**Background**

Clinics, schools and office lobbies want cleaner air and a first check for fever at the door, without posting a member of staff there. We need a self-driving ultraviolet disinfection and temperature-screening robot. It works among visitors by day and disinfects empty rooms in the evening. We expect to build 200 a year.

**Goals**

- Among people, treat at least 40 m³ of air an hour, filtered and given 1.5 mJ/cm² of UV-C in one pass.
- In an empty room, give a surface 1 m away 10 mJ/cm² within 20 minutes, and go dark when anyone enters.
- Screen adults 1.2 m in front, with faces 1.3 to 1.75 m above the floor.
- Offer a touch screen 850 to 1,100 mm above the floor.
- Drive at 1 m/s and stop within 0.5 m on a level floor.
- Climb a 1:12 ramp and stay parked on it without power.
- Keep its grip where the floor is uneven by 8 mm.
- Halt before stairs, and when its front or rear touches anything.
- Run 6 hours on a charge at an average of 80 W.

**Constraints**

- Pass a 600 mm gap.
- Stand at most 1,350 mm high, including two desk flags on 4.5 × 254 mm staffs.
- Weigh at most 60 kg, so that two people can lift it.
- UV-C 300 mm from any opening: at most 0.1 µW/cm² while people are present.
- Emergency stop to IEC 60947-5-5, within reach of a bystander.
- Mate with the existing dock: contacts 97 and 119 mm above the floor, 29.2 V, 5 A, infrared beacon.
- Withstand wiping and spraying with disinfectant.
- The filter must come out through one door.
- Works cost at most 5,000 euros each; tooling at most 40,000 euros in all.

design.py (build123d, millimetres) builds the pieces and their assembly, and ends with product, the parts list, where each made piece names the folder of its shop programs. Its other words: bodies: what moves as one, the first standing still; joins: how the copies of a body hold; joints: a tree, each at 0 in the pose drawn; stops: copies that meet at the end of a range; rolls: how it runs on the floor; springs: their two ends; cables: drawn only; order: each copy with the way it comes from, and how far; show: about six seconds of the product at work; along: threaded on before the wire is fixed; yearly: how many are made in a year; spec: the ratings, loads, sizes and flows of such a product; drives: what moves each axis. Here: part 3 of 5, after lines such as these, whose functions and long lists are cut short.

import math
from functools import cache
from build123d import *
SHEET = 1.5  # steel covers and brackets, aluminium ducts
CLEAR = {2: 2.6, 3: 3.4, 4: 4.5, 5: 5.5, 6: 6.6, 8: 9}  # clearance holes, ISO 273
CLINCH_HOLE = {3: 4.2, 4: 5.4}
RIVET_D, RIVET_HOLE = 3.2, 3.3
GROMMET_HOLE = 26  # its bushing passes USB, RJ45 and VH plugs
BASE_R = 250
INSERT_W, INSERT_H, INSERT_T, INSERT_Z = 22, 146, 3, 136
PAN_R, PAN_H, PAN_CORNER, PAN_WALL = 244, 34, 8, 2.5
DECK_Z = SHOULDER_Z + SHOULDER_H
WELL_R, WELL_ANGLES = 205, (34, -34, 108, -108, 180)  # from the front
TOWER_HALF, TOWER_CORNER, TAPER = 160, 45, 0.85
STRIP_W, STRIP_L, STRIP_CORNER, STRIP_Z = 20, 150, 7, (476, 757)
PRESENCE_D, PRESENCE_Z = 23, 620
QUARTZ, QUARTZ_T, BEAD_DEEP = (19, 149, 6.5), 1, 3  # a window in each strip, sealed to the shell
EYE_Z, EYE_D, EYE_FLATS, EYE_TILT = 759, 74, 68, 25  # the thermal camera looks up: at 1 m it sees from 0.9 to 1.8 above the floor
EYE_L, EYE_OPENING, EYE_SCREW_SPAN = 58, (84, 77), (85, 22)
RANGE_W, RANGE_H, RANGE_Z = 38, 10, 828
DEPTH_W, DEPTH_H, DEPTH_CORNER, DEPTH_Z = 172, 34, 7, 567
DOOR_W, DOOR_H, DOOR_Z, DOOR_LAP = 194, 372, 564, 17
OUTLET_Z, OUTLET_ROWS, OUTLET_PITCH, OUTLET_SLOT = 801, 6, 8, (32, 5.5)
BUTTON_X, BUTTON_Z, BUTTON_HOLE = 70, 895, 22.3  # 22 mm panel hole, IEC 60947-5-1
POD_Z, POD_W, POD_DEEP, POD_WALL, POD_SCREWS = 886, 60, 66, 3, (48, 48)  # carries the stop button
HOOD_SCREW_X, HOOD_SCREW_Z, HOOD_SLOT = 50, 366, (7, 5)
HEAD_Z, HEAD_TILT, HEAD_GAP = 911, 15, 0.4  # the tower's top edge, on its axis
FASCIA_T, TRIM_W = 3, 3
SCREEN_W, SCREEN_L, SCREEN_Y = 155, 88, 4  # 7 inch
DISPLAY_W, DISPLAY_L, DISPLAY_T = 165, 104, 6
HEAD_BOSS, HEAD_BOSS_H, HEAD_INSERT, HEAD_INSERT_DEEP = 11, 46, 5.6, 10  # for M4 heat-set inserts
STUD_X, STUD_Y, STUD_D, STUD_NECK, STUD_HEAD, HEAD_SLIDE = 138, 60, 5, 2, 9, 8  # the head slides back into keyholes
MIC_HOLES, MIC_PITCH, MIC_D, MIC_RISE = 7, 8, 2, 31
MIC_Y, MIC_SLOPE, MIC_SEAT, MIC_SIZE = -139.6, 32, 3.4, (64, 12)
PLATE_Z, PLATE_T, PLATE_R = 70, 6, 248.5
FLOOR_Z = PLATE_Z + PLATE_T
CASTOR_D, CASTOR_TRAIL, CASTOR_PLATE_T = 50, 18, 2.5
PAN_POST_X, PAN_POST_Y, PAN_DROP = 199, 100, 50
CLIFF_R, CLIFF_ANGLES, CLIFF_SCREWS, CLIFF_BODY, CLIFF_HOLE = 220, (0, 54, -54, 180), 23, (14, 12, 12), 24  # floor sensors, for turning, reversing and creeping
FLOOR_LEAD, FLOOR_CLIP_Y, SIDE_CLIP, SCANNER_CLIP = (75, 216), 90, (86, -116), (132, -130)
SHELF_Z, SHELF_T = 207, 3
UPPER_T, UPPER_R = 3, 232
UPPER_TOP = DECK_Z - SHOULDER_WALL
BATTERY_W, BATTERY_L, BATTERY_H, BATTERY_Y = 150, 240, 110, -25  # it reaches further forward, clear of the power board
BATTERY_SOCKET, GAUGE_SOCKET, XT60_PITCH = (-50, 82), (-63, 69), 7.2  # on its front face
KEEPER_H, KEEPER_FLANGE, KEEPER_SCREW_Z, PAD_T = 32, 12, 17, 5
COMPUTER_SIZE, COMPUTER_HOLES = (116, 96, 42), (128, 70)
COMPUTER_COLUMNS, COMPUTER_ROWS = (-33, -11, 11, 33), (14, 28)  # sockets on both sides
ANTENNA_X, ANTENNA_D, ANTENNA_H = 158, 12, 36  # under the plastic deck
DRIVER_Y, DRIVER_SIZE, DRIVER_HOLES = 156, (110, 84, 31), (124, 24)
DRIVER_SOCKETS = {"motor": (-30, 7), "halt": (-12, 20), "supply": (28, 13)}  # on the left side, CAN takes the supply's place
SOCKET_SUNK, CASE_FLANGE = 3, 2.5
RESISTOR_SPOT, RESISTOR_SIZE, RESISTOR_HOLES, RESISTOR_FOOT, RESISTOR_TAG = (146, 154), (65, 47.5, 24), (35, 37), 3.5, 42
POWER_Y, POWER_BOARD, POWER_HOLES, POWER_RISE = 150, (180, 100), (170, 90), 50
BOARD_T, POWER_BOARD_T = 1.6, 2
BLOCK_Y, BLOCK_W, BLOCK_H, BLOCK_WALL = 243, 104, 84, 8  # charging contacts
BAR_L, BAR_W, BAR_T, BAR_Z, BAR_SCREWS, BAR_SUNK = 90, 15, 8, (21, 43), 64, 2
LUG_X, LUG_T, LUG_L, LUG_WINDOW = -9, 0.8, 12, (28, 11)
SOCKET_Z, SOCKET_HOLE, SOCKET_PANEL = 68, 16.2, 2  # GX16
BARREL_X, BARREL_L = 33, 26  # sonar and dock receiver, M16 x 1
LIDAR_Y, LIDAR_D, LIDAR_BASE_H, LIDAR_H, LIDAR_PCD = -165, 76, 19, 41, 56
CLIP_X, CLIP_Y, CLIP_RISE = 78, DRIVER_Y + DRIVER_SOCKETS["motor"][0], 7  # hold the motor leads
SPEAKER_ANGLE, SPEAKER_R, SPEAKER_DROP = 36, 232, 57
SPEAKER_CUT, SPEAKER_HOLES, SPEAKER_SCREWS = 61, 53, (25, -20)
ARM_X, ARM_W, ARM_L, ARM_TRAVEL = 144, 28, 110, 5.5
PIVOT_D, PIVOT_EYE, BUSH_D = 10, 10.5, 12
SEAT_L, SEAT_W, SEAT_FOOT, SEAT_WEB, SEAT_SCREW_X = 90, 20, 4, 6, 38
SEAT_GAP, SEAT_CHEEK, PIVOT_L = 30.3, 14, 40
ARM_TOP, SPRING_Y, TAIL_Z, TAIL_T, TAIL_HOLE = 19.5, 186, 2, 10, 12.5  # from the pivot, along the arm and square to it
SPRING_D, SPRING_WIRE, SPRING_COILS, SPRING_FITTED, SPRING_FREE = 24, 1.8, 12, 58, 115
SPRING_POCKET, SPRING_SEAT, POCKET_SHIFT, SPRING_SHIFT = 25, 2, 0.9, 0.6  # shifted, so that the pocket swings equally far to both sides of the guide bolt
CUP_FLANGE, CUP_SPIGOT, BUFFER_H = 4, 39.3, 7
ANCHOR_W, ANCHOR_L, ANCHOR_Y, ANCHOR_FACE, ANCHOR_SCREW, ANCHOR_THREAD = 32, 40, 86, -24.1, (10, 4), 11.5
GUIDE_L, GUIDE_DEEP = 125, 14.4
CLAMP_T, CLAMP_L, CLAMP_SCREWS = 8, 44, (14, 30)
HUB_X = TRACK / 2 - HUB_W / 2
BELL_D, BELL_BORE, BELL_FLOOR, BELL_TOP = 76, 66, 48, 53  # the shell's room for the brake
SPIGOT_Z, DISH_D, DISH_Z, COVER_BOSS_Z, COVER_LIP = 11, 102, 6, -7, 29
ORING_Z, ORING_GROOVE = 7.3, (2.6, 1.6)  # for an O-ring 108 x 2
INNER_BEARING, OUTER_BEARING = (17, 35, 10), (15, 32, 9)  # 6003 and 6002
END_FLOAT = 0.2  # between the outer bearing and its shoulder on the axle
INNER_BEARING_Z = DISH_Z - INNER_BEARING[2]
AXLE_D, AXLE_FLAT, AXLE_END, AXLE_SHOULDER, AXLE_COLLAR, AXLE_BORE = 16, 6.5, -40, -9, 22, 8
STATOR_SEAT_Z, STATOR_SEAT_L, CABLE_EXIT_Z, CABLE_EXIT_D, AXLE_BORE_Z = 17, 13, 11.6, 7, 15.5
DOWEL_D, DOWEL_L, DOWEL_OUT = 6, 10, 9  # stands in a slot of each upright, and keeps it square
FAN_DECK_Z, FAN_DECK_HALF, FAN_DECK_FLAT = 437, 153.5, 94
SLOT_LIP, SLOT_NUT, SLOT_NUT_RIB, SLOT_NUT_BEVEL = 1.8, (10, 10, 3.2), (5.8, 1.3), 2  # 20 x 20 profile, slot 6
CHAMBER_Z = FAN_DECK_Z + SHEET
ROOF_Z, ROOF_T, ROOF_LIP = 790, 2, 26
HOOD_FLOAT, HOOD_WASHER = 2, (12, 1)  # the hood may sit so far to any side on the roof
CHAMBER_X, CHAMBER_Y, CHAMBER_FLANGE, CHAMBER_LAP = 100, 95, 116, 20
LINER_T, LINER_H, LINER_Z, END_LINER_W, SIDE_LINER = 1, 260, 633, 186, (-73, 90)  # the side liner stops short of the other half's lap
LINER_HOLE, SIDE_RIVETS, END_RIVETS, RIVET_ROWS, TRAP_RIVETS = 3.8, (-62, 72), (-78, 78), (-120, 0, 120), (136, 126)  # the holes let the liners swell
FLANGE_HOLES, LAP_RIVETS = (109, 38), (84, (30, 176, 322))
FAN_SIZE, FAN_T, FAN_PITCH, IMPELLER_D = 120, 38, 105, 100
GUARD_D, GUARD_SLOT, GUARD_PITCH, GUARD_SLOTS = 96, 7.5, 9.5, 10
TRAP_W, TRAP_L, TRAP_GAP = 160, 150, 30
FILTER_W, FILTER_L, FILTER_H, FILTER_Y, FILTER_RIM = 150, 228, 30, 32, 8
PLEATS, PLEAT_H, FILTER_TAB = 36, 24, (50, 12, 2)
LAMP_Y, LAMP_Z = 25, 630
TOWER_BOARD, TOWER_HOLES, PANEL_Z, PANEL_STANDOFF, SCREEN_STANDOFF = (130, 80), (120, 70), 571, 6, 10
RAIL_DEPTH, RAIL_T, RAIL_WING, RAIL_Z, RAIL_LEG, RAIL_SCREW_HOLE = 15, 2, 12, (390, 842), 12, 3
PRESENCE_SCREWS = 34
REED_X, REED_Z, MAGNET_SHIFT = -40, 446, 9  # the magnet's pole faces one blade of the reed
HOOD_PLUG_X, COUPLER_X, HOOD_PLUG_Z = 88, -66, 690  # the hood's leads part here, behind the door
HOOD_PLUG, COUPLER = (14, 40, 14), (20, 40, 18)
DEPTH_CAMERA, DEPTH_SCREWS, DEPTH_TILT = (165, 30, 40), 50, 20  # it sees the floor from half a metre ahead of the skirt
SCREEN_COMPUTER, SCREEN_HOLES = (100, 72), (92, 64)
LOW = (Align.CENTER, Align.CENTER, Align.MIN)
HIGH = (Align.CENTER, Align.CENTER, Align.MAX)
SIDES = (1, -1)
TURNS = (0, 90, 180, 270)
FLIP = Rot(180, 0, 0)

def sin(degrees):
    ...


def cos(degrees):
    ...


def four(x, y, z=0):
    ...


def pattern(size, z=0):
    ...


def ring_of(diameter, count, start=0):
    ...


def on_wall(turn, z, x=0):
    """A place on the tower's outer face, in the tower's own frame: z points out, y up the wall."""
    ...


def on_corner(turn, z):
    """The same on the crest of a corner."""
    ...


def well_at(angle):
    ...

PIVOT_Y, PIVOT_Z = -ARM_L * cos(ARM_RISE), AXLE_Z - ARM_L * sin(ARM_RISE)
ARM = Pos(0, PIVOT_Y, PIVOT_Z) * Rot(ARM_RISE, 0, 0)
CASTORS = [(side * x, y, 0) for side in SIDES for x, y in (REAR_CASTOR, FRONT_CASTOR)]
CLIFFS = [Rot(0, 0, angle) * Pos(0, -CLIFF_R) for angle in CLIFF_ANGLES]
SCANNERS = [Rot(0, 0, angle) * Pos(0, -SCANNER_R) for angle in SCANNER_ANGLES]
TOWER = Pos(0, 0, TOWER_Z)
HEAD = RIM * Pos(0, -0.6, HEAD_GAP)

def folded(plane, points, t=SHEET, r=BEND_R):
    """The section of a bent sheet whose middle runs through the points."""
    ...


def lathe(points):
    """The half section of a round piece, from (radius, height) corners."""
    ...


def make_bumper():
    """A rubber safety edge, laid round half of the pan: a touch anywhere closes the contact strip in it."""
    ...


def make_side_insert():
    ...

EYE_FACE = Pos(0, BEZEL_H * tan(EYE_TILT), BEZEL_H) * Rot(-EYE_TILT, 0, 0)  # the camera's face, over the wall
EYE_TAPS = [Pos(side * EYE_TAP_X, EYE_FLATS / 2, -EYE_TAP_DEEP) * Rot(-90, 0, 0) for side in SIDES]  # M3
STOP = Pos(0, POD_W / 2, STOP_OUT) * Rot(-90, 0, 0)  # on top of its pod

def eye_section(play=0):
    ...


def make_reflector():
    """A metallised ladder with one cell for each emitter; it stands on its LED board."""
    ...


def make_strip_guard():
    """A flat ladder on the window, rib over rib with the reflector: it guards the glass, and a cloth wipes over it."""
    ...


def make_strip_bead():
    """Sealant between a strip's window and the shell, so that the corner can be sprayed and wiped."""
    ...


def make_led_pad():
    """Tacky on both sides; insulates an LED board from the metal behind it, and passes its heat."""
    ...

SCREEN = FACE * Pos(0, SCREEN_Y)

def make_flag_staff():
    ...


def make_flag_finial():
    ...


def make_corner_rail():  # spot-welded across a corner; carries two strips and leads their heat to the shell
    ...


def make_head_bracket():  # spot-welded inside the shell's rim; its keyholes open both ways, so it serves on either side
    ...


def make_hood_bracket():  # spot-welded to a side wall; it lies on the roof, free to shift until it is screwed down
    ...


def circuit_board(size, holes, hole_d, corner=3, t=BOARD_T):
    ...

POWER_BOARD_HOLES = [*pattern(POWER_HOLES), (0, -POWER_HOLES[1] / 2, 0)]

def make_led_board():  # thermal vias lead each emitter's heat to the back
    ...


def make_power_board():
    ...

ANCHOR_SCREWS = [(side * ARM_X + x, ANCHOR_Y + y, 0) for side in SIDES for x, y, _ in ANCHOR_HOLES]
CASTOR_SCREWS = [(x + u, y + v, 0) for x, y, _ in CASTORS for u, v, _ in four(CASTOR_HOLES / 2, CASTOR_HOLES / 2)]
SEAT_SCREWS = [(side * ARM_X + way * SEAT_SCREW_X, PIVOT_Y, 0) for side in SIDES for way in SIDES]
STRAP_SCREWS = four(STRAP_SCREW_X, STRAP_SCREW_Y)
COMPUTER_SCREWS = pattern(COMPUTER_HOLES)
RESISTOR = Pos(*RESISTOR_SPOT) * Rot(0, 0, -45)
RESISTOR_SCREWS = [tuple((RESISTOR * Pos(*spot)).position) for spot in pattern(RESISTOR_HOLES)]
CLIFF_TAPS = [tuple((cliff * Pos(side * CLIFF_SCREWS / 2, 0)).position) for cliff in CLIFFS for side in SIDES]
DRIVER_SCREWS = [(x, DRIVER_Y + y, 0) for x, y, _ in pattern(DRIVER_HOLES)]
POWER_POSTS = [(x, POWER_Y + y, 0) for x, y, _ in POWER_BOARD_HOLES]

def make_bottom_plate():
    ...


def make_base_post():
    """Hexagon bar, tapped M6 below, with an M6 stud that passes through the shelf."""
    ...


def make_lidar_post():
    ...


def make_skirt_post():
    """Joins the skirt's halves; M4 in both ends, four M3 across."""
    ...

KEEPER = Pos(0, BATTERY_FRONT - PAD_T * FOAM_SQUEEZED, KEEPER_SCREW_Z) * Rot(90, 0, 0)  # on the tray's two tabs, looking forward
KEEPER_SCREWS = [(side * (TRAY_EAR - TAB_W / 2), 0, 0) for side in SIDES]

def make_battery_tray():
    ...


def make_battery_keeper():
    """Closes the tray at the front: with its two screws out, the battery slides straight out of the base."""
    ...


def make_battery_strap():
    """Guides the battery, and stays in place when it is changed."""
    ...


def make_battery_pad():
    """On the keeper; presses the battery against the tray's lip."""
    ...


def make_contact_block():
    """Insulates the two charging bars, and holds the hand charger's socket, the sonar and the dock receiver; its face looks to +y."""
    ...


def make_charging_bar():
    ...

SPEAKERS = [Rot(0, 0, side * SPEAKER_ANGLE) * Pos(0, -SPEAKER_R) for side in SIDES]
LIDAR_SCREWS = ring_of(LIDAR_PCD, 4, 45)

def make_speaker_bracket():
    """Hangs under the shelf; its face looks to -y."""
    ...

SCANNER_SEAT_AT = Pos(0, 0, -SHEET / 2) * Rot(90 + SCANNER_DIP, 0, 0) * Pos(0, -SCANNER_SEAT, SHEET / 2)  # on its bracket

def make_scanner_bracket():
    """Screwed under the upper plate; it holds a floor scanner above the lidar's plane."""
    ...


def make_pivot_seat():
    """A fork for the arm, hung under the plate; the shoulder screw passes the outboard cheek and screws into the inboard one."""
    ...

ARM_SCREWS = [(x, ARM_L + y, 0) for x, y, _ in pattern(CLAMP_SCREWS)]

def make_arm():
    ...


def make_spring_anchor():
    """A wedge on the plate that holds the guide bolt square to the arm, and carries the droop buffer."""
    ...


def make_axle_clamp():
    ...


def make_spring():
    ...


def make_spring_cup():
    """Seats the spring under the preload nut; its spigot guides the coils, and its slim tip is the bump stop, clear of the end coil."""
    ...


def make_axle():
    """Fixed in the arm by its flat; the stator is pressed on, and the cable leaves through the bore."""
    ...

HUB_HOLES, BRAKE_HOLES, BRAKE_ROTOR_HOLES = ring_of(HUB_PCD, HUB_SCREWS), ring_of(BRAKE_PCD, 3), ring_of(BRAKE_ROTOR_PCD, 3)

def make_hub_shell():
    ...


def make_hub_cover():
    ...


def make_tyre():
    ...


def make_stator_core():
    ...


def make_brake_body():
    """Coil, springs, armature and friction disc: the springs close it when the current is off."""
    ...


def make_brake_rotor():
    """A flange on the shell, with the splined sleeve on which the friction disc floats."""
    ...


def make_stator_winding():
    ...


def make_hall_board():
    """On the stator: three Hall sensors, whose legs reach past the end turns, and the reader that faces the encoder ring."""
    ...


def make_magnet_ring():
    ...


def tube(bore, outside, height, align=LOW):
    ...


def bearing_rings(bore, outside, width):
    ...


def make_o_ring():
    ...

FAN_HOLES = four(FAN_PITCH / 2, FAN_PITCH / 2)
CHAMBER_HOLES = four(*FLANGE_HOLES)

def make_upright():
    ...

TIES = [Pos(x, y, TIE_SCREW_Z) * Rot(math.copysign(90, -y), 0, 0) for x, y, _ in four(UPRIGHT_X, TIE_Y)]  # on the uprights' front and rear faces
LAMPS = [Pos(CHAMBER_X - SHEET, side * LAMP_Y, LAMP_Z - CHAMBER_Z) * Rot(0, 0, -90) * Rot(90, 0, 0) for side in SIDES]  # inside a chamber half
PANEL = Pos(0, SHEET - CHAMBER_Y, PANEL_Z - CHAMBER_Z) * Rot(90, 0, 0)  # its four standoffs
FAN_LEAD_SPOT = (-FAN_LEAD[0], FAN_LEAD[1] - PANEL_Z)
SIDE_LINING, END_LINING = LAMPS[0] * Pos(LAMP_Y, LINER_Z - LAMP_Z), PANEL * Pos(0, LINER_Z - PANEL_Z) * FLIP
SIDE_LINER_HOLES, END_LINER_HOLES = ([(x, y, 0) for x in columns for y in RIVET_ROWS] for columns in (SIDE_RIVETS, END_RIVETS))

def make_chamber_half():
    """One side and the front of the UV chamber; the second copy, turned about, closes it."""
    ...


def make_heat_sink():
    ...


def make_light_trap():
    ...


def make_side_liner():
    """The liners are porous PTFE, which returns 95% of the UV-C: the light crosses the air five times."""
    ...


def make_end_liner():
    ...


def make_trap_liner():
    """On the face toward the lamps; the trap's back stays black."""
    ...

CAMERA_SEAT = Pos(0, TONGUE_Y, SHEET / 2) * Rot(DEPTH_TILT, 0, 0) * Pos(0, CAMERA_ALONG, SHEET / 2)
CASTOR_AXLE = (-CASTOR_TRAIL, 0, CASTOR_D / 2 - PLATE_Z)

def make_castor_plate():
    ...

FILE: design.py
def make_castor_fork():
    with BuildPart() as fork:
        extrude(folded(Plane.YZ, [(-13.5, -60), (-13.5, -11), (13.5, -11), (13.5, -60)], 2, 3), CASTOR_D, both=True)
        with BuildSketch(Plane.XZ):
            Polygon((20, -10), (-20, -10), (-CASTOR_TRAIL - 8, -44), (-CASTOR_TRAIL - 5, -52), (4 - CASTOR_TRAIL, -52), (20, -18), align=None)
        extrude(amount=CASTOR_D, both=True, mode=Mode.INTERSECT)
        with Locations((0, 0, -10)):  # lower race
            Cone(20, 18.4, 4.2, align=LOW)
            Cylinder(4.1, 20, mode=Mode.SUBTRACT)
        with Locations(Location(CASTOR_AXLE, (90, 0, 0))):  # axle bolt
            Cylinder(3, 29)
            with Locations((0, 0, 16), (0, 0, -16)):
                Cylinder(5, 3)
    return fork.part


def make_castor_wheel():
    with BuildPart() as wheel:
        with Locations(Location(CASTOR_AXLE, (90, 0, 0))):
            Cylinder(CASTOR_D / 2, 20)
        fillet(wheel.edges().filter_by(GeomType.CIRCLE), 3)
        with Locations(Location(CASTOR_AXLE, (90, 0, 0))):
            with Locations((0, 0, 10), (0, 0, -10)):
                Cylinder(17, 10, mode=Mode.SUBTRACT)
            Cylinder(7.4, 24.6)
            Cylinder(3.1, 30, mode=Mode.SUBTRACT)
    return wheel.part


def make_fan_frame():
    """Inlet plate and motor plate on four corner posts; the inlet lies on z = 0, and the air leaves all round."""
    mouth = GUARD_D / 2 + 3
    with BuildPart() as frame:
        with BuildSketch(Plane.XY, Plane.XY.offset(FAN_T - 3)):
            RectangleRounded(FAN_SIZE, FAN_SIZE, 6)
        extrude(amount=3)
        Cylinder(mouth, 3, align=LOW, mode=Mode.SUBTRACT)
        revolve(lathe([(mouth, 1), (mouth + 2, 3), (37.5, 8), (37.5, 10), (36, 10), (36, 7)]), Axis.Z)  # inlet ring
        with Locations(*FAN_HOLES):
            Cylinder(4.5, FAN_T, align=LOW)
            Cylinder(4.3 / 2, FAN_T, align=LOW, mode=Mode.SUBTRACT)
        with Locations((0, 0, FAN_T)):  # the motor's stator
            Cylinder(18, 18, align=HIGH)
    return frame.part


def make_fan_rotor():
    """Seven backward-curved blades between a shroud and a back plate."""
    r, low, high, wall = IMPELLER_D / 2, 9, FAN_T - 4.5, 1.5
    with BuildPart() as rotor:
        with BuildSketch(Plane.XY.offset(low + wall)), PolarLocations(0, 7):
            SlotArc(ThreePointArc(*[(radius * cos(angle), radius * sin(angle)) for radius, angle in ((33, 0), (41, -21), (r - 1, -40))], mode=Mode.PRIVATE), wall)
        extrude(amount=high - low - wall)
        revolve(lathe([(38.5, low), (r, low), (r, low + wall), (38.5, low + wall)]), Axis.Z)
        revolve(lathe([(0, 18), (21, 18), (21, high - wall), (r, high - wall), (r, high), (18.1, high), (18.1, 19.8), (0, 19.8)]), Axis.Z)
    return rotor.part


def make_lidar_base():
    with BuildPart() as base:
        Cylinder(LIDAR_D / 2, LIDAR_BASE_H, align=LOW)
        Cylinder(10, LIDAR_BASE_H + 10, align=LOW)
        with Locations(*LIDAR_SCREWS):  # M3
            Cylinder(3 / 2, 8, align=LOW, mode=Mode.SUBTRACT)
    return base.part


def make_lidar_rotor():
    with BuildPart() as rotor:
        with Locations((0, 0, LIDAR_BASE_H + 0.2)):
            Cylinder(LIDAR_D / 2 - 2, LIDAR_H - LIDAR_BASE_H - 0.2, align=LOW)
        fillet(rotor.edges().group_by(Axis.Z)[-1], 3)
        Cylinder(10.1, LIDAR_BASE_H + 10.2, align=LOW, mode=Mode.SUBTRACT)
        with BuildSketch(Plane.XZ.offset(LIDAR_D / 2 - 9)), Locations((-12, LIDAR_H - 10), (12, LIDAR_H - 10)):  # laser and lens
            Circle(5.5)
        extrude(amount=10, mode=Mode.SUBTRACT)
    return rotor.part


def case(width, length, height, corner):
    with BuildPart() as part:
        with BuildSketch():
            RectangleRounded(width, length, corner)
        extrude(amount=height)
    return part.part


def make_battery():
    with BuildPart() as battery:
        Box(BATTERY_W, BATTERY_L, BATTERY_H, align=LOW)
        fillet(battery.edges(), 4)
        with Locations(Pos(0, -BATTERY_L / 2, BATTERY_SOCKET[1]) * Rot(90, 0, 0)):
            Box(80, 12, 26, align=LOW)  # grip
            Box(68, 12, 20, align=LOW, mode=Mode.SUBTRACT)
            with Locations((BATTERY_SOCKET[0], 0)):  # XT60
                Box(8.5, 16, SOCKET_SUNK, align=HIGH, mode=Mode.SUBTRACT)
        with Locations(Pos(GAUGE_SOCKET[0], -BATTERY_L / 2, GAUGE_SOCKET[1]) * Rot(90, 0, 0)):  # keyed M8 socket of its gauge
            Cylinder(8 / 2, SOCKET_SUNK, align=HIGH, mode=Mode.SUBTRACT)
    return battery.part


def finned_case(size, holes, fins, sockets):
    """A fanless electronics case on a flange, with keyed sockets in both sides."""
    with BuildPart() as part:
        add(case(*size, 3))
        with BuildSketch():
            RectangleRounded(holes[0] + 10, holes[1] + 12, 3)
            with Locations(*pattern(holes)):
                Circle(CLEAR[4] / 2, mode=Mode.SUBTRACT)
        extrude(amount=CASE_FLANGE)
        with Locations((0, 0, size[2])), GridLocations(8, 0, fins, 1):
            Box(4, size[1], 5, align=HIGH, mode=Mode.SUBTRACT)
        with Locations(*[(side * size[0] / 2, y, z) for side in SIDES for y, z in sockets]):
            Box(2 * SOCKET_SUNK, 15, 8, mode=Mode.SUBTRACT)
    return part.part


def make_antenna():
    with BuildPart() as antenna:
        Cylinder(ANTENNA_D / 2, ANTENNA_H, align=LOW)
        fillet(antenna.edges().group_by(Axis.Z)[-1], 3)
        Cylinder(ANTENNA_D, 4, align=LOW)
    return antenna.part


def make_brake_resistor():
    length, width, height = RESISTOR_SIZE
    with BuildPart() as resistor:
        Box(length, width, RESISTOR_FOOT, align=LOW)
        Box(length, 27, height, align=LOW)
        with Locations((0, 0, height)), GridLocations(0, 5, 1, 5):  # ribs
            Box(length, 2, 2, align=HIGH, mode=Mode.SUBTRACT)
        with Locations((0, 0, height / 2)):  # solder tags
            Box(2 * RESISTOR_TAG + 4, 4, 2)
        with Locations(*pattern(RESISTOR_HOLES)):
            Cylinder(CLEAR[4] / 2, RESISTOR_FOOT, align=LOW, mode=Mode.SUBTRACT)
    return resistor.part


def make_cliff_sensor():
    """It looks along +z; its lead loops through it."""
    with BuildPart() as sensor:
        add(case(CLIFF_SCREWS + 7, CLIFF_BODY[1], 2, 2))
        Box(*CLIFF_BODY, align=LOW)
        with GridLocations(CLIFF_SCREWS, 0, 2, 1):
            Cylinder(CLEAR[3] / 2, 2, align=LOW, mode=Mode.SUBTRACT)
        with Locations((0, 0, CLIFF_BODY[2])), GridLocations(5, 0, 2, 1):  # emitter and receiver
            Cylinder(1.8, 1, align=HIGH, mode=Mode.SUBTRACT)
    return sensor.part


def make_barrel_sensor():
    with BuildPart() as sensor:
        revolve(lathe([(0, -BARREL_L), (8, -BARREL_L), (8, 0), (10, 0), (9, 2), (6.5, 2), (6.5, 1.4), (0, 1.4)]), Axis.Z)
    return sensor.part


def make_ring_lug():
    with BuildPart() as lug:
        with BuildSketch():
            Circle(4)
            Rectangle(LUG_L, 3, align=(Align.MIN, Align.CENTER))
            Circle(4.3 / 2, mode=Mode.SUBTRACT)
        extrude(amount=LUG_T)
        with Locations(Pos(LUG_L, 0, 2.2) * Rot(0, 90, 0)):  # crimp barrel
            Cylinder(2, 6, align=HIGH)
    return lug.part


SPEAKER_W, SPEAKER_DEEP, BASKET, MAGNET_D, MAGNET_T, MAGNET_BORE, POLE_PLATE = 66, 33, 19, 45, 8, 22, 3
CONE_R = SPEAKER_CUT / 2 - 1.5


def make_speaker_frame():
    foot = MAGNET_D / 2 + 3
    with BuildPart() as frame:
        revolve(lathe([(0, -BASKET), (foot, -BASKET), (CONE_R + 0.9, 0), (CONE_R + 0.9, 0.8), (CONE_R, 0.8), (foot - 0.9, 0.8 - BASKET), (0, 0.8 - BASKET)]), Axis.Z)
        with PolarLocations((CONE_R + foot) / 2, 4), Locations((0, 0, -BASKET * 0.48)):  # windows behind the cone
            Box(12, SPEAKER_CUT * 0.42, BASKET / 2, mode=Mode.SUBTRACT)
        with BuildSketch():
            with BuildSketch(mode=Mode.PRIVATE) as rounds:
                Circle(SPEAKER_W / 2)
                with GridLocations(SPEAKER_HOLES, SPEAKER_HOLES, 2, 2):
                    Circle(3.6)
            make_hull(rounds.sketch.edges())
            Circle(CONE_R, mode=Mode.SUBTRACT)
            with GridLocations(SPEAKER_HOLES, SPEAKER_HOLES, 2, 2):
                Circle(3.6 / 2, mode=Mode.SUBTRACT)
        extrude(amount=0.8)
        with Locations((0, 0, -BASKET), (0, 0, -BASKET - POLE_PLATE - MAGNET_T)):
            Cylinder(MAGNET_D / 2 - 1, POLE_PLATE, align=HIGH)
        with Locations((0, 0, -BASKET)):  # pole
            Cylinder(MAGNET_BORE / 2 - 2, SPEAKER_DEEP - BASKET, align=HIGH)
    return frame.part


def make_speaker_magnet():
    with BuildPart() as magnet:
        with Locations((0, 0, -BASKET - POLE_PLATE)):
            add(tube(MAGNET_BORE, MAGNET_D, MAGNET_T, HIGH))
        chamfer(magnet.edges().filter_by(GeomType.CIRCLE), 0.5)
    return magnet.part

def make_speaker_cone():
    edge, cap, low, roll = CONE_R - 0.5, MAGNET_BORE / 2 - 1.4, 2.5 - BASKET, 0.08 * SPEAKER_W
    with BuildPart() as cone:
        with BuildSketch(Plane.XZ):  # edge, roll, cone and dust cap
            with BuildLine():
                for z in (0.8, 1.2):
                    Line((edge + 2, z), (edge, z))
                    ThreePointArc((edge, z), (edge - roll / 2, z + 0.35 * roll), (edge - roll, z))
                    Line((edge - roll, z), (cap, low + z))
                    ThreePointArc((cap, low + z), (cap / 2, low + z + 0.26 * cap), (0, low + z + 0.35 * cap))
                Line((edge + 2, 0.8), (edge + 2, 1.2))
                Line((0, low + 0.35 * cap + 0.8), (0, low + 0.35 * cap + 1.2))
            make_face()
        revolve(axis=Axis.Z)
        with BuildSketch(Plane.XY.offset(0.8)):  # card ring
            Circle(SPEAKER_W / 2 - 0.5)
            Circle(CONE_R + 0.5, mode=Mode.SUBTRACT)
            with GridLocations(SPEAKER_HOLES, SPEAKER_HOLES, 2, 2):
                Circle(3.6, mode=Mode.SUBTRACT)
        extrude(amount=1.2)
    return cone.part


def make_speaker_terminals():
    inner, hung = MAGNET_D / 2 - 0.9, (Align.CENTER, Align.MAX, Align.MAX)
    with BuildPart() as terminals:
        with Locations((0, -inner, -BASKET)):
            Box(10, 2.8, 1, align=hung)
            with Locations((-3, 0, -1), (3, 0, -1)):
                Box(2.4, SPEAKER_CUT / 2 - 0.8 - inner, 0.5, align=hung)
    return terminals.part


def make_filter():
    with BuildPart() as cassette:
        Box(FILTER_W, FILTER_L, FILTER_H, align=LOW)
        chamfer(cassette.edges().group_by(Axis.Z)[0], 2)
        chamfer(cassette.edges().group_by(Axis.Z)[-1].sort_by(Axis.Y)[0], FILTER_RIM / 2)  # leads it under the gasket
        Box(FILTER_W - 2 * FILTER_RIM, FILTER_L - 2 * FILTER_RIM, FILTER_H, align=LOW, mode=Mode.SUBTRACT)
        with Locations((0, FILTER_L / 2, FILTER_H / 2)):  # pull tab
            Box(*FILTER_TAB, align=(Align.CENTER, Align.MIN, Align.CENTER))
        pleats = [((FILTER_L - 14) * (k / (2 * PLEATS) - 0.5), 2 + PLEAT_H * (k % 2)) for k in range(2 * PLEATS + 1)]
        with BuildSketch(Plane.YZ):
            Polygon(*pleats, *[(y, z + 2) for y, z in pleats[::-1]], align=None)
        extrude(amount=FILTER_W / 2 - 7, both=True)
    return cassette.part


LENSES = [((-16.5, 0), 25), ((17.5, 0), 27), ((0, -22), 12)]  # colour camera, thermal camera, lamp
EYE_SLOT, EYE_SLOT_Y, LENS_SUNK = (22, 7), 25, 4  # the window of its light sensor


def make_thermal_camera():
    """Its face lies on z = 0."""
    with BuildPart() as camera:
        extrude(eye_section(), -EYE_L)
        with Locations(*EYE_TAPS):
            Cylinder(3 / 2, 7, align=HIGH, mode=Mode.SUBTRACT)
        with BuildSketch():
            for spot, d in LENSES:
                with Locations(spot):
                    Circle(d / 2)
            with Locations((0, EYE_SLOT_Y)):
                SlotOverall(*EYE_SLOT)
        extrude(amount=-LENS_SUNK, mode=Mode.SUBTRACT)
    return camera.part


def make_light_window():
    with BuildPart() as window:
        with BuildSketch():
            SlotOverall(*EYE_SLOT)
        extrude(amount=LENS_SUNK - 0.5)
    return window.part


def lens(d):
    """A barrel with a sunk, domed glass."""
    with BuildPart() as part:
        revolve(lathe([(0, 0), (d / 2, 0), (d / 2, 4.4), (0.42 * d, 4.4), (0.25 * d, 1.6), (0.14 * d, 2.4), (0, 2.7)]), Axis.Z)
    return part.part


def make_depth_camera():
    with BuildPart() as camera:
        add(case(*DEPTH_CAMERA, 6))
        with GridLocations(DEPTH_SCREWS, 0, 2, 1):  # M3
            Cylinder(3 / 2, 8, align=LOW, mode=Mode.SUBTRACT)
        with Locations(*[(x, 0, DEPTH_CAMERA[2]) for x in (-38, 12, 38)]):  # projector, colour and infrared lenses
            Cylinder(6, 2, align=HIGH, mode=Mode.SUBTRACT)
    return camera.part


def make_presence_sensor():
    back, r = -RAIL_DEPTH - RAIL_T, PRESENCE_D / 2 - 0.3
    with BuildPart() as sensor:
        with BuildSketch(Plane.XZ):
            with BuildLine():
                Polyline((0, 3.5), (0, back - 10), (r, back - 10), (r, -1))
                RadiusArc((r, -1), (0, 3.5), -16)
            make_face()
        revolve(axis=Axis.Z)
        with BuildSketch(Plane.XY.offset(back)):
            RectangleRounded(PRESENCE_D + 3, PRESENCE_SCREWS + 9, 4)
            with GridLocations(0, PRESENCE_SCREWS, 1, 2):
                Circle(CLEAR[3] / 2, mode=Mode.SUBTRACT)
        extrude(amount=-3)
    return sensor.part


def make_display():
    with BuildPart() as display:
        Box(DISPLAY_W, DISPLAY_L, DISPLAY_T, align=HIGH)
        Box(SCREEN_W, SCREEN_L, FASCIA_T, align=LOW)
    return display.part


def make_microphone_array():
    """The capsules lie behind a gasket that seals round the row of sound holes."""
    with BuildPart() as array:
        add(case(*MIC_SIZE, 5, 2))
        Box(MIC_PITCH * MIC_HOLES, MIC_SIZE[1] / 2, 2, align=LOW, mode=Mode.SUBTRACT)
    return array.part


def make_screen_computer():
    with BuildPart() as computer:
        add(circuit_board(SCREEN_COMPUTER, pattern(SCREEN_HOLES), 3.2))
        with Locations((0, 0, BOARD_T)):
            Box(34, 34, 9, align=LOW)  # heat sink
            with Locations((-30, 14), (-30, -14), (30, 14), (30, -14)):  # sockets
                Box(16, 15, 13, align=LOW)
    return computer.part


STOP_D, STOP_COLLAR, STOP_COLLAR_H, STOP_NECK, STOP_RISE, STOP_DEEP, STOP_TRAVEL = 22, 29.5, 11, 13, 39, 47, 5


def make_stop_body():
    with BuildPart() as body:
        Cylinder(STOP_COLLAR / 2, STOP_COLLAR_H, align=LOW)
        fillet(body.edges().group_by(Axis.Z)[-1], 1.2)
        Cylinder(STOP_D / 2, STOP_NECK, align=HIGH)
        with Locations((0, 0, STOP_COLLAR_H)):  # the head's stem slides here
            Cylinder(0.41 * STOP_D + 0.15, STOP_TRAVEL + 1, align=HIGH, mode=Mode.SUBTRACT)
    return body.part


def make_stop_head():
    with BuildPart() as head:
        with Locations((0, 0, STOP_RISE)):
            Cylinder(40 / 2, 19, align=HIGH)
        fillet(head.edges().group_by(Axis.Z)[-1], 9.5)
        fillet(head.edges().group_by(Axis.Z)[0], 1.5)
        with Locations((0, 0, STOP_COLLAR_H - 0.8)):
            Cylinder(0.41 * STOP_D, STOP_RISE - STOP_COLLAR_H - 2, align=LOW)
        with BuildSketch(Plane.XY.offset(STOP_RISE)):  # arrows that show the way to turn
            for angle in (0, 120, 240):
                SlotArc(CenterArc((0, 0), 7.6, angle, 60), 1.4)
            with PolarLocations(7.6, 3):
                RegularPolygon(2.8, 3, rotation=30)
        extrude(amount=-0.7, mode=Mode.SUBTRACT)
    return head.part


def make_stop_nut():
    with BuildPart() as nut:
        with Locations((0, 0, -2)):
            add(tube(STOP_D, 29, 6, HIGH))
            with PolarLocations(29 / 2, 12):
                Cylinder(1.45, 6, align=HIGH, mode=Mode.SUBTRACT)
    return nut.part


def make_stop_contacts():
    with BuildPart() as contacts:
        with Locations((0, 0, -STOP_NECK)):  # coupling on the body's end
            Box(STOP_COLLAR, STOP_COLLAR, 6, align=HIGH)
        fillet(contacts.edges().filter_by(Axis.Z), 2)
        with Locations((0, 0, -STOP_DEEP)):
            with GridLocations(10, 0, 2, 1):
                Box(9.7, 38, STOP_DEEP - STOP_NECK - 6, align=LOW)
            with GridLocations(10, 38, 2, 2), Locations((0, 0, 8)):  # wire entries
                Box(4.5, 12, 4.5, mode=Mode.SUBTRACT)
            with GridLocations(10, 28, 2, 2):  # sunk terminal screws
                Cylinder(3.25, 6, mode=Mode.SUBTRACT)
                with Locations((0, 0, 1)):
                    Cylinder(2.75, 2.4, align=LOW)
                    Box(5.5, 1, 1.6, mode=Mode.SUBTRACT)
    return contacts.part


def make_power_button():
    with BuildPart() as button:
        revolve(lathe([(0, -32), (9, -32), (9, -16), (11, -16), (11, 0), (12.5, 0), (11.5, 2), (8.3, 2), (8.3, 1), (7.8, 1), (7.8, 2), (0, 2)]), Axis.Z)
    return button.part


SOCKET_D, SOCKET_BORE, SOCKET_FRONT, SOCKET_BACK, SOCKET_CUP = 16, 13.2, 11.5, 7.5, 4.5
SOCKET_PINS = ring_of(7.6, 3, -90)  # minus, plus, and the drive inhibit that the charger's plug bridges to minus


def make_socket_shell():
    r, bore = SOCKET_D / 2, SOCKET_BORE / 2
    with BuildPart() as shell:
        revolve(lathe([(bore, -SOCKET_BACK), (r, -SOCKET_BACK), (r, -2.5), (9.5, -2.5), (9.5, 0), (r, 0), (r, SOCKET_FRONT - 0.4), (r - 0.4, SOCKET_FRONT), (bore, SOCKET_FRONT)]), Axis.Z)
        with Locations((0, bore, 0)):  # slot for the plug's key
            Box(2.2, 1.2, SOCKET_FRONT, align=LOW, mode=Mode.SUBTRACT)
    return shell.part


def make_socket_insert():
    with BuildPart() as insert:
        with BuildSketch(Plane.XY.offset(-SOCKET_BACK)):
            Circle(SOCKET_BORE / 2 - 0.03)
            with Locations(*SOCKET_PINS):
                Circle(1.03, mode=Mode.SUBTRACT)
        extrude(amount=SOCKET_BACK + 1)
    return insert.part


def make_socket_pins():
    with BuildPart() as pins:
        with Locations((0, 0, -SOCKET_BACK - SOCKET_CUP)), Locations(*SOCKET_PINS):
            Cylinder(1, 21.5, align=LOW)
            Cylinder(0.64, SOCKET_CUP - 0.5, align=LOW, mode=Mode.SUBTRACT)  # solder cups
        chamfer(pins.edges().group_by(Axis.Z)[-1], 0.4)
    return pins.part


def make_socket_nut():
    with BuildPart() as nut:
        with Locations((0, 0, SOCKET_PANEL)):
            add(hexagon(18, 2, SOCKET_D + 0.08))
    return nut.part


def make_bush():
    with BuildPart() as bush:
        revolve(lathe([(PIVOT_D / 2 + 0.02, -9), (BUSH_D / 2 - 0.5, -9), (BUSH_D / 2, -8.2), (BUSH_D / 2, 0), (9, 0), (9, 1), (PIVOT_D / 2 + 0.02, 1)]), Axis.Z)
    return bush.part


def snap_bushing(panel):
    """Guards the cables in a plate; eight fingers latch under it."""
    r, bore = GROMMET_HOLE / 2 - 0.05, GROMMET_HOLE / 2 - 1.2
    with BuildPart() as bushing:
        revolve(lathe([(bore, 1.5), (r + 2, 1.5), (r + 2, 0), (r, 0), (r, -panel - 0.1), (r + 0.4, -panel - 0.1), (r - 0.5, -panel - 5), (bore, -panel - 5)]), Axis.Z)
        with PolarLocations(0, 4, 0, 180):
            Box(2 * GROMMET_HOLE, 1.5, 10, align=HIGH, mode=Mode.SUBTRACT)
    return bushing.part


def make_cable_clip():
    with BuildPart() as clip:
        add(case(18, 18, 2.5, 2))
        with BuildSketch(Plane.YZ), Locations((0, CLIP_RISE)):
            Circle(5)
            Circle(3.1, mode=Mode.SUBTRACT)
            Rectangle(4.5, 6, align=(Align.CENTER, Align.MIN), mode=Mode.SUBTRACT)
        extrude(amount=5, both=True)
    return clip.part


def cable_sleeve(bore, outside, length):
    """A flanged rubber sleeve that lines a drilled cable way."""
    with BuildPart() as sleeve:
        add(tube(bore, outside, length, HIGH))
        add(tube(bore, outside + 3, 1.5))
    return sleeve.part


def grommet(hole, bore, panel, skin=0):
    lip, high = hole / 2 + 2, 1.8
    with BuildPart() as part:
        with Locations((0, 0, 0), (0, 0, -panel - high)):
            Cylinder(lip, high, align=LOW)
        fillet(part.edges().filter_by(GeomType.CIRCLE), 0.4 * high)
        Cylinder(hole / 2, panel, align=HIGH)
        with Locations((0, 0, high - skin)):
            Cylinder(bore / 2, panel + 2 * high, align=HIGH, mode=Mode.SUBTRACT)
    return part.part


# ---------------------------------------------------------------- Fasteners, threads at their major diameter

KEY = {3: 2, 4: 2.5, 5: 3, 6: 4}


def socket_screw(profile, top, key):
    with BuildPart() as screw:
        revolve(lathe(profile), Axis.Z)
        with BuildSketch(Plane.XY.offset(top)):
            RegularPolygon(key / 2, 6, major_radius=False)
        extrude(amount=-0.55 * key, mode=Mode.SUBTRACT)
    return screw.part


def shank(d, length):
    return [(0, -length), (0.38 * d, -length), (d / 2, 0.12 * d - length)]


@cache
def cap_screw(d, length):
    head, key = {2: (3.8, 1.5), 4: (7, 3), 5: (8.5, 4), 6: (10, 5)}[d]
    return socket_screw([*shank(d, length), (d / 2, 0), (head / 2, 0), (head / 2, 0.9 * d), (head / 2 - 0.1 * d, d), (0, d)], d, key)


@cache
def button_screw(d, length):
    head, high = {3: 5.7, 4: 7.6, 5: 9.5, 6: 10.5}[d] / 2, 0.55 * d
    return socket_screw([*shank(d, length), (d / 2, 0), (head, 0), (head, 0.15 * high), (0.8 * head, 0.62 * high), (0.46 * head, high), (0, high)], high, KEY[d])


@cache
def countersunk_screw(d, length):
    return socket_screw([*shank(d, length), (d / 2, -0.62 * d), (1.12 * d, 0), (0, 0)], 0, KEY[d])


@cache
def tapping_screw(d, length):
    with BuildPart() as screw:
        revolve(lathe([(0, -length), (0.1 * d, -length), (d / 2, 0.8 * d - length), (d / 2, 0), (0.95 * d, 0), (0.95 * d, 0.48 * d), (0.62 * d, 0.83 * d), (0, 0.83 * d)]), Axis.Z)
        with Locations((0, 0, 0.83 * d)), PolarLocations(0, 2, 0, 180):
            Box(d, 0.22 * d, 0.45 * d, align=HIGH, mode=Mode.SUBTRACT)
    return screw.part


def make_shoulder_screw():
    return socket_screw([*shank(8, 13), (4, -2.8), (3.1, -2.8), (3.1, 0), (PIVOT_D / 2 - 0.01, 0), (PIVOT_D / 2 - 0.01, PIVOT_L), (8, PIVOT_L), (8, PIVOT_L + 6.4), (7.4, PIVOT_L + 7), (0, PIVOT_L + 7)], PIVOT_L + 7, 5)


def make_washer_screw():
    """M4 button head, with its captive washer."""
    washer, t = HOOD_WASHER[0] / 2, HOOD_WASHER[1]
    return socket_screw([*shank(4, 10 - t), (2, 0), (washer, 0), (washer, t), (3.8, t), (3, t + 1.4), (1.8, t + 2.2), (0, t + 2.2)], t + 2.2, KEY[4])


def make_dowel():
    with BuildPart() as dowel:
        Cylinder(DOWEL_D / 2, DOWEL_L, align=LOW)
        chamfer(dowel.edges().filter_by(GeomType.CIRCLE), 0.6)
    return dowel.part


def make_slot_nut():
    """Its shoulders bear under the slot's lips; the slot runs along y."""
    with BuildPart() as nut:
        Box(*SLOT_NUT, align=HIGH)
        chamfer(nut.edges().filter_by(Axis.Y).group_by(Axis.Z)[0], SLOT_NUT_BEVEL)
        Box(SLOT_NUT_RIB[0], SLOT_NUT[1], SLOT_NUT_RIB[1], align=LOW)
        Hole(4 / 2)
    return nut.part


def make_head_stud():
    neck, head, top = STUD_D / 2, STUD_HEAD / 2, STUD_NECK + 3
    return socket_screw([*shank(4, 6), (2, 0), (neck, 0), (neck, STUD_NECK), (head, STUD_NECK), (head, top - 0.6), (head - 0.6, top), (0, top)], top, KEY[4])


def make_guide_bolt():
    with BuildPart() as rod:
        revolve(lathe([(0, -GUIDE_L), (3.4, -GUIDE_L), (4, 0.6 - GUIDE_L), (4, 0), (0, 0)]), Axis.Z)
    return rod.part


def hexagon(flats, height, bore):
    with BuildPart() as nut:
        with BuildSketch():
            RegularPolygon(flats / 2, 6, major_radius=False)
            Circle(bore / 2, mode=Mode.SUBTRACT)
        extrude(amount=height)
    return nut.part


def hexagon_standoff(d, length, depth, stud=0):
    """With turned ends; tapped at the top, and tapped or with a stud below."""
    flats, pitch = {3: (5.5, 0.5), 4: (7, 0.7), 5: (8, 0.8)}[d]
    with BuildPart() as standoff:
        Cylinder(0.59 * flats, length, align=LOW)
        chamfer(standoff.edges().filter_by(GeomType.CIRCLE), 0.08 * flats)
        with BuildSketch():
            RegularPolygon(flats / 2, 6, major_radius=False, rotation=30)
        extrude(amount=length, mode=Mode.INTERSECT)
        with Locations((0, 0, length - depth)):
            Cylinder(d / 2, depth, align=LOW, mode=Mode.SUBTRACT)
        if stud:
            neck = d / 2 - 0.65 * pitch
            revolve(lathe([(0, -stud), (neck, -stud), (d / 2, 0.6 * pitch - stud), (d / 2, -1.5 * pitch), (neck, -1.5 * pitch), (neck, 0), (0, 0)]), Axis.Z)
        else:
            Cylinder(d / 2, depth, align=LOW, mode=Mode.SUBTRACT)
    return standoff.part


def make_locknut():
    with BuildPart() as nut:
        add(hexagon(13, 6.8, 8))
        revolve(lathe([(4, 6.8), (6.1, 6.8), (5.2, 9.2), (4, 9.2)]), Axis.Z)
    return nut.part


@cache
def clinch_nut(d):
    body, high = {3: (6.3, 1.5), 4: (7.9, 2)}[d]
    with BuildPart() as nut:
        revolve(lathe([(d / 2, -0.9), (CLINCH_HOLE[d] / 2, -0.9), (CLINCH_HOLE[d] / 2, 0), (body / 2, 0), (body / 2, high), (d / 2, high)]), Axis.Z)
    return nut.part


@cache
def blind_rivet(grip):
    """As set, with the mandrel broken off in it."""
    r = RIVET_D / 2
    with BuildPart() as rivet:
        revolve(lathe([(0, 0.4), (1, 0.4), (1, 1.3), (2.2, 1.05), (3.35, 0.45), (3.35, 0), (r, 0), (r, -grip), (2.3, -grip - 0.3), (2.3, -grip - 1.6), (1.7, -grip - 3.2), (0, -grip - 4.2)]), Axis.Z)
    return rivet.part


# ---------------------------------------------------------------- Where the pieces stand


def places(frames, spots, z=0, flip=False):
    """Every spot on every frame, at a height over it; flipped, a screw goes in from below."""
    return [frame * Pos(spot[0], spot[1], z) * (FLIP if flip else Pos()) for frame in frames for spot in spots]


ORIGIN, MIDDLE = [Pos()], [(0, 0)]
ENDS = [Rot(0, 0, 0), Rot(0, 0, 180)]
CASTOR_AT = [Pos(x, y, PLATE_Z) * Rot(0, 0, -90) for x, y, _ in CASTORS]
ARM_AT = [Pos(side * ARM_X, 0) * ARM for side in SIDES]
SEAT_AT = [Pos(side * ARM_X, PIVOT_Y, PIVOT_Z) * end for side, end in zip(SIDES, ENDS)]
BUSH_AT = [arm * Pos(side * ARM_W / 2, 0) * Rot(0, side * 90, 0) for arm in ARM_AT for side in SIDES]
HUB_AT = [ARM * Pos(0, ARM_L) * end * Pos(HUB_X, 0) * Rot(0, 90, 0) for end in ENDS]
GUIDE_AT = places(ARM_AT, [(0, SPRING_Y)])
SPRING_Z = TAIL_Z + TAIL_T - SPRING_SEAT
CUP_Z = SPRING_Z + SPRING_FITTED
CLIFF_AT = [cliff * Pos(0, 0, PLATE_Z) * FLIP for cliff in CLIFFS]
SCANNER_BRACKET_AT = places(SCANNERS, MIDDLE, UPPER_TOP - UPPER_T)
SCANNER_AT = [bracket * SCANNER_SEAT_AT for bracket in SCANNER_BRACKET_AT]
FLOOR_CLIP_AT = [Pos(0, side * FLOOR_CLIP_Y, PLATE_Z) * Rot(180, 0, 90) for side in SIDES] + places(ORIGIN, [(side * SIDE_CLIP[0], SIDE_CLIP[1]) for side in SIDES], PLATE_Z, True)
PAN_FLOOR = PLATE_Z - PAN_DROP - PAN_WALL
BATTERY_Z = FLOOR_Z + SHEET
POWER_Z = FLOOR_Z + POWER_RISE
POWER_AT = Pos(0, POWER_Y, POWER_Z)
KEEPER_AT, RESISTOR_AT = (Pos(0, 0, FLOOR_Z) * at for at in (KEEPER, RESISTOR))
ANTENNA_AT = [Pos(side * ANTENNA_X, COMPUTER_COLUMNS[0], UPPER_TOP) for side in SIDES]
BAR_AT = [Pos(0, BLOCK_Y, FLOOR_Z + z) * Rot(-90, 0, 0) for z in BAR_Z]
SOCKET_AT = Pos(0, BLOCK_Y - BLOCK_WALL, FLOOR_Z + SOCKET_Z) * Rot(-90, 0, 0)
LUG_AT = places(BAR_AT, [(LUG_X, 0)], -BAR_SUNK, True)
BARREL_AT = places([SOCKET_AT], [(side * BARREL_X, 0) for side in SIDES], BLOCK_WALL)
LIDAR_AT = Pos(0, LIDAR_Y, SHELF_Z)
SPEAKER_AT = [speaker * Pos(0, 0, SHELF_Z - SPEAKER_DROP) * Rot(90, 0, 0) for speaker in SPEAKERS]
INSERT_AT = [Rot(0, 0, side * 90) * Pos(0, -BASE_R, INSERT_Z) * Rot(90, 0, 0) for side in SIDES]
WELLS = [well_at(angle) for angle in WELL_ANGLES]
WELL_AT = places(ORIGIN, WELLS, DECK_Z)
HALF_AT = [end * Pos(0, 0, CHAMBER_Z) for end in ENDS]
LAMP_AT = [half * lamp for half in HALF_AT for lamp in LAMPS]
SINK_AT = [half * LAMPS[0] * Pos(LAMP_Y, 0, -SHEET) for half in HALF_AT]
SIDE_LINER_AT, END_LINER_AT = ([half * lining for half in HALF_AT] for lining in (SIDE_LINING, END_LINING))
LAP_AT = [half * Pos(CHAMBER_X, LAP_RIVETS[0], z) * Rot(0, 90, 0) for half in HALF_AT for z in LAP_RIVETS[1]]
PANEL_AT = [half * PANEL for half in HALF_AT]
CAMERA_PLATE_AT, TOWER_BOARD_AT = (panel * Pos(0, 0, PANEL_STANDOFF) for panel in PANEL_AT)
DEPTH_CAMERA_AT = CAMERA_PLATE_AT * CAMERA_SEAT
FAN_LEAD_AT = places(PANEL_AT, [FAN_LEAD_SPOT], SHEET)
TRAP_Z = (CHAMBER_Z + FAN_T + TRAP_GAP, ROOF_Z - TRAP_GAP - SHEET)
TRAP_LINER_AT = [Pos(0, 0, TRAP_Z[0] + SHEET), Pos(0, 0, TRAP_Z[1]) * FLIP]
LINER_RIVET_AT = places(SIDE_LINER_AT, SIDE_LINER_HOLES, LINER_T) + places(END_LINER_AT, END_LINER_HOLES, LINER_T) + places(TRAP_LINER_AT, pattern(TRAP_RIVETS), LINER_T)
ROOF_TOP = ROOF_Z + ROOF_T
TIE_AT = [Pos(0, 0, FAN_DECK_Z) * tie for tie in TIES]
TRAY_RIVET_AT = places(ORIGIN, CHAMBER_HOLES, FAN_DECK_Z - SHEET, True)
SPEAKER_SPOTS = four(SPEAKER_HOLES / 2, SPEAKER_HOLES / 2)
SENSOR_SPOTS = [(0, side * PRESENCE_SCREWS / 2) for side in SIDES]
STOP_PLUG_AT, BUTTON_PLUG_AT, COUPLER_AT = (Pos(x, CHAMBER_Y, HOOD_PLUG_Z) * Rot(0, 0, 180) * Rot(90, 0, 0) for x in (HOOD_PLUG_X, -HOOD_PLUG_X, COUPLER_X))
RAIL_AT = [TOWER * on_corner(turn, PRESENCE_Z) for turn in TURNS]
STRIP_AT = places(RAIL_AT, [(0, z - PRESENCE_Z) for z in STRIP_Z], -RAIL_DEPTH)
EYE_AT, RANGE_AT, DEPTH_AT = (TOWER * on_wall(0, z) for z in (EYE_Z, RANGE_Z, DEPTH_Z))
CAMERA_AT = EYE_AT * EYE_FACE
DOOR_AT = TOWER * on_wall(180, DOOR_Z)
OUTLET_AT = TOWER * on_wall(180, OUTLET_Z + OUTLET_PITCH * (OUTLET_ROWS - 1) / 2)
BUTTON_AT, POD_AT = TOWER * on_wall(180, BUTTON_Z, BUTTON_X), TOWER * on_wall(180, POD_Z)
STOP_AT = POD_AT * STOP
HOOD_SCREW_AT = [TOWER * on_wall(180, HOOD_SCREW_Z, side * HOOD_SCREW_X) for side in SIDES]
BRACKET_AT = [HEAD * end * Pos(STUD_X, 0) * Rot(0, 0, side * TAPER * sin(HEAD_TILT)) for end, side in zip(ENDS, SIDES)]
SCREEN_AT = HEAD * SCREEN
SCREEN_COMPUTER_AT = SCREEN_AT * Pos(0, 0, -DISPLAY_T - SCREEN_STANDOFF) * FLIP
REED_AT = Pos(REED_X, FAN_DECK_HALF - 8.5, CHAMBER_Z)

if __name__ == "__main__":
    inner_bearing, outer_bearing = bearing_rings(*INNER_BEARING), bearing_rings(*OUTER_BEARING)
    m3x6, m3x8, m4x6, m4x8, m5x8, m6x16 = button_screw(3, 6), button_screw(3, 8), button_screw(4, 6), button_screw(4, 8), button_screw(5, 8), button_screw(6, 16)
    led_board, led_pad, reflector = make_led_board(), make_led_pad(), make_reflector()
    panel_standoff, screen_standoff = tube(3, CLINCH_HOLE[3], PANEL_STANDOFF), tube(3, CLINCH_HOLE[3], SCREEN_STANDOFF)
    castor_plate, castor_fork, castor_wheel = make_castor_plate(), make_castor_fork(), make_castor_wheel()
    seat, arm, bush, clamp, pivot = make_pivot_seat(), make_arm(), make_bush(), make_axle_clamp(), make_shoulder_screw()
    spring, cup, locknut, anchor, guide_bolt, buffer = make_spring(), make_spring_cup(), make_locknut(), make_spring_anchor(), make_guide_bolt(), tube(8, 25, BUFFER_H)
    axle, core, winding, hall_board, magnet_ring = make_axle(), make_stator_core(), make_stator_winding(), make_hall_board(), make_magnet_ring()
    hub_shell, hub_cover, tyre, o_ring, encoder_ring = make_hub_shell(), make_hub_cover(), make_tyre(), make_o_ring(), tube(44, 54, 2)
    base_post, lidar_post, skirt_post, upright = make_base_post(), make_lidar_post(), make_skirt_post(), make_upright()
    pan_post, power_post = hexagon_standoff(5, PAN_DROP, 10, 8), hexagon_standoff(3, POWER_RISE, 6, 6)
    bar, speaker_bracket, side_insert = make_charging_bar(), make_speaker_bracket(), make_side_insert()
    speaker_frame, speaker_magnet, speaker_cone, speaker_terminals = make_speaker_frame(), make_speaker_magnet(), make_speaker_cone(), make_speaker_terminals()
    chamber_half, heat_sink, light_trap, trap_post, fan_stud = make_chamber_half(), make_heat_sink(), make_light_trap(), hexagon_standoff(4, TRAP_GAP, 10), tube(0, 4, 45)
    rail, presence_sensor, head_bracket, staff, finial = make_corner_rail(), make_presence_sensor(), make_head_bracket(), make_flag_staff(), make_flag_finial()
    bumper, cliff_sensor, barrel_sensor, lug, antenna = make_bumper(), make_cliff_sensor(), make_barrel_sensor(), make_ring_lug(), make_antenna()
    bushing, deck_bushing = snap_bushing(SHELF_T), snap_bushing(SHEET)
    cable_clip, hood_plug = make_cable_clip(), case(*HOOD_PLUG, 2)
    brake_body, brake_rotor, scanner_bracket, dowel, washer_screw, slot_nut = make_brake_body(), make_brake_rotor(), make_scanner_bracket(), make_dowel(), make_washer_screw(), make_slot_nut()
    side_liner, end_liner, trap_liner = make_side_liner(), make_end_liner(), make_trap_liner()
    quartz, strip_guard, strip_bead = case(*QUARTZ[:2], QUARTZ_T, QUARTZ[2]), make_strip_guard(), make_strip_bead()
    hood_bracket, head_stud, head_insert, display_insert = make_hood_bracket(), make_head_stud(), tube(4, HEAD_INSERT, 8, HIGH), tube(3, 4, 4, HIGH)
    assembly = Compound(children=[
        Pos(0, 0, PLATE_Z) * make_bottom_plate(),  # Bottom plate-1
        *[at * castor_plate for at in CASTOR_AT],  # Castor plate
        *[at * castor_fork for at in CASTOR_AT],  # Castor fork
        *[at * castor_wheel for at in CASTOR_AT],  # Castor wheel
        *[at * m5x8 for at in places(ORIGIN, CASTOR_SCREWS, PLATE_Z - CASTOR_PLATE_T, True)],  # Castor screw
        *[at * seat for at in SEAT_AT],  # Pivot seat
        *[at * button_screw(5, 10) for at in places(ORIGIN, SEAT_SCREWS, PLATE_Z - SEAT_FOOT, True)],  # Seat screw
        *[at * Pos(-SEAT_GAP / 2, 0) * Rot(0, 90, 0) * pivot for at in SEAT_AT],  # Pivot screw
        *[at * arm for at in ARM_AT],  # Arm
        *[at * bush for at in BUSH_AT],  # Pivot bush

        *[at * clamp for at in places(ARM_AT, [(0, ARM_L)], -AXLE_FLAT - CLAMP_T)],  # Axle clamp
        *[at * cap_screw(5, 35) for at in places(ARM_AT, ARM_SCREWS, ARM_TOP)],  # Clamp screw
        *[Pos(side * ARM_X, ANCHOR_Y, FLOOR_Z) * anchor for side in SIDES],  # Spring anchor
        *[at * button_screw(5, 16) for at in places(ORIGIN, ANCHOR_SCREWS, PLATE_Z, True)],  # Anchor screw
        *[at * guide_bolt for at in places(GUIDE_AT, MIDDLE, ANCHOR_FACE - GUIDE_DEEP + GUIDE_L)],  # Guide bolt
        *[at * buffer for at in places(GUIDE_AT, MIDDLE, ANCHOR_FACE)],  # Droop buffer
        *[at * spring for at in places(GUIDE_AT, [(0, SPRING_SHIFT)], SPRING_Z)],  # Spring
        *[at * cup for at in places(GUIDE_AT, MIDDLE, CUP_Z)],  # Spring cup
        *[at * locknut for at in places(GUIDE_AT, MIDDLE, CUP_Z + CUP_FLANGE)],  # Preload nut
        *[at * axle for at in HUB_AT],  # Axle
        *[at * cable_sleeve(6, AXLE_BORE + 0.3, 12) for at in places(HUB_AT, MIDDLE, AXLE_END, True)],  # Axle grommet
        *[at * Pos(-AXLE_COLLAR / 2, 0, CABLE_EXIT_Z) * Rot(0, -90, 0) * cable_sleeve(6, CABLE_EXIT_D + 0.3, 7) for at in HUB_AT],  # Lead grommet
        *[at * core for at in HUB_AT],  # Stator core
        *[at * winding for at in HUB_AT],  # Stator winding
        *[at * hall_board for at in HUB_AT],  # Stator sensor board
        *[at * brake_body for at in HUB_AT],  # Brake body
        *[at * brake_rotor for at in HUB_AT],  # Brake rotor
        *[at * m3x8 for at in places(HUB_AT, BRAKE_HOLES, STATOR_SEAT_Z, True)],  # Brake screw
        *[at * m3x8 for at in places(HUB_AT, BRAKE_ROTOR_HOLES, BELL_TOP)],  # Brake rotor screw
        *[at * magnet_ring for at in HUB_AT],  # Rotor magnet ring
        *[at * encoder_ring for at in places(HUB_AT, MIDDLE, DISH_Z)],  # Encoder ring
        *[at * inner_bearing[0] for at in places(HUB_AT, MIDDLE, INNER_BEARING_Z)],  # Cover bearing inner
        *[at * inner_bearing[1] for at in places(HUB_AT, MIDDLE, INNER_BEARING_Z)],  # Cover bearing outer
        *[at * outer_bearing[0] for at in places(HUB_AT, MIDDLE, BELL_FLOOR + END_FLOAT)],  # Shell bearing inner
        *[at * outer_bearing[1] for at in places(HUB_AT, MIDDLE, BELL_FLOOR + END_FLOAT)],  # Shell bearing outer
        *[at * hub_shell for at in HUB_AT],  # Hub shell
        *[at * hub_cover for at in HUB_AT],  # Hub cover
        *[at * o_ring for at in places(HUB_AT, MIDDLE, ORING_Z)],  # Hub O-ring
        *[at * button_screw(4, 12) for at in places(HUB_AT, HUB_HOLES, 0, True)],  # Hub screw
        *[at * tyre for at in HUB_AT],  # Tyre
        Pos(0, 0, FLOOR_Z) * make_battery_tray(),  # Battery tray-1
        Pos(0, BATTERY_Y, BATTERY_Z) * make_battery(),  # Battery-1
        *[at * clinch_nut(4) for at in places([KEEPER_AT], KEEPER_SCREWS, -SHEET, True)],  # Keeper nut
        KEEPER_AT * make_battery_keeper(),  # Battery keeper-1
        *[at * m4x8 for at in places([KEEPER_AT], KEEPER_SCREWS, SHEET)],  # Keeper screw
        KEEPER_AT * Pos(0, 0, -PAD_T) * make_battery_pad(),  # Battery pad-1
        Pos(0, 0, BATTERY_Z) * make_battery_strap(),  # Battery strap-1
        *[at * m5x8 for at in places(ORIGIN, STRAP_SCREWS, BATTERY_Z + SHEET)],  # Strap screw
        Pos(0, 0, UPPER_TOP) * finned_case(COMPUTER_SIZE, COMPUTER_HOLES, 13, [(y, z) for y in COMPUTER_COLUMNS for z in COMPUTER_ROWS]),  # Navigation computer-1
        *[at * clinch_nut(4) for at in places(ORIGIN, COMPUTER_SCREWS, UPPER_TOP - UPPER_T, True)],  # Computer nut
        *[at * antenna for at in ANTENNA_AT],  # Antenna
        Pos(0, DRIVER_Y, FLOOR_Z) * finned_case(DRIVER_SIZE, DRIVER_HOLES, 12, DRIVER_SOCKETS.values()),  # Motor driver-1
        *[at * m4x8 for spots, z in ((DRIVER_SCREWS, FLOOR_Z), (COMPUTER_SCREWS, UPPER_TOP)) for at in places(ORIGIN, spots, z + CASE_FLANGE)],  # Case screw
        RESISTOR_AT * make_brake_resistor(),  # Brake resistor-1
        *[at * m4x8 for at in places(ORIGIN, RESISTOR_SCREWS, FLOOR_Z + RESISTOR_FOOT)],  # Resistor screw
        *[Pos(side * CLIP_X, CLIP_Y, FLOOR_Z) * cable_clip for side in SIDES],  # Cable clip
        *[at * cable_clip for at in FLOOR_CLIP_AT],  # Floor clip
        Pos(*FLOOR_LEAD, FLOOR_Z) * snap_bushing(PLATE_T),  # Floor bushing-1
        *[at * cliff_sensor for at in CLIFF_AT],  # Cliff sensor
        *[at * m3x6 for at in places(ORIGIN, CLIFF_TAPS, PLATE_Z - 2, True)],  # Cliff screw
        *[at * power_post for at in places(ORIGIN, POWER_POSTS, FLOOR_Z)],  # Power board standoff
        POWER_AT * make_power_board(),  # Power board-1
        *[at * m3x6 for at in places([POWER_AT], POWER_BOARD_HOLES, POWER_BOARD_T)],  # Power board screw
        Pos(0, BLOCK_Y, FLOOR_Z) * make_contact_block(),  # Contact block-1
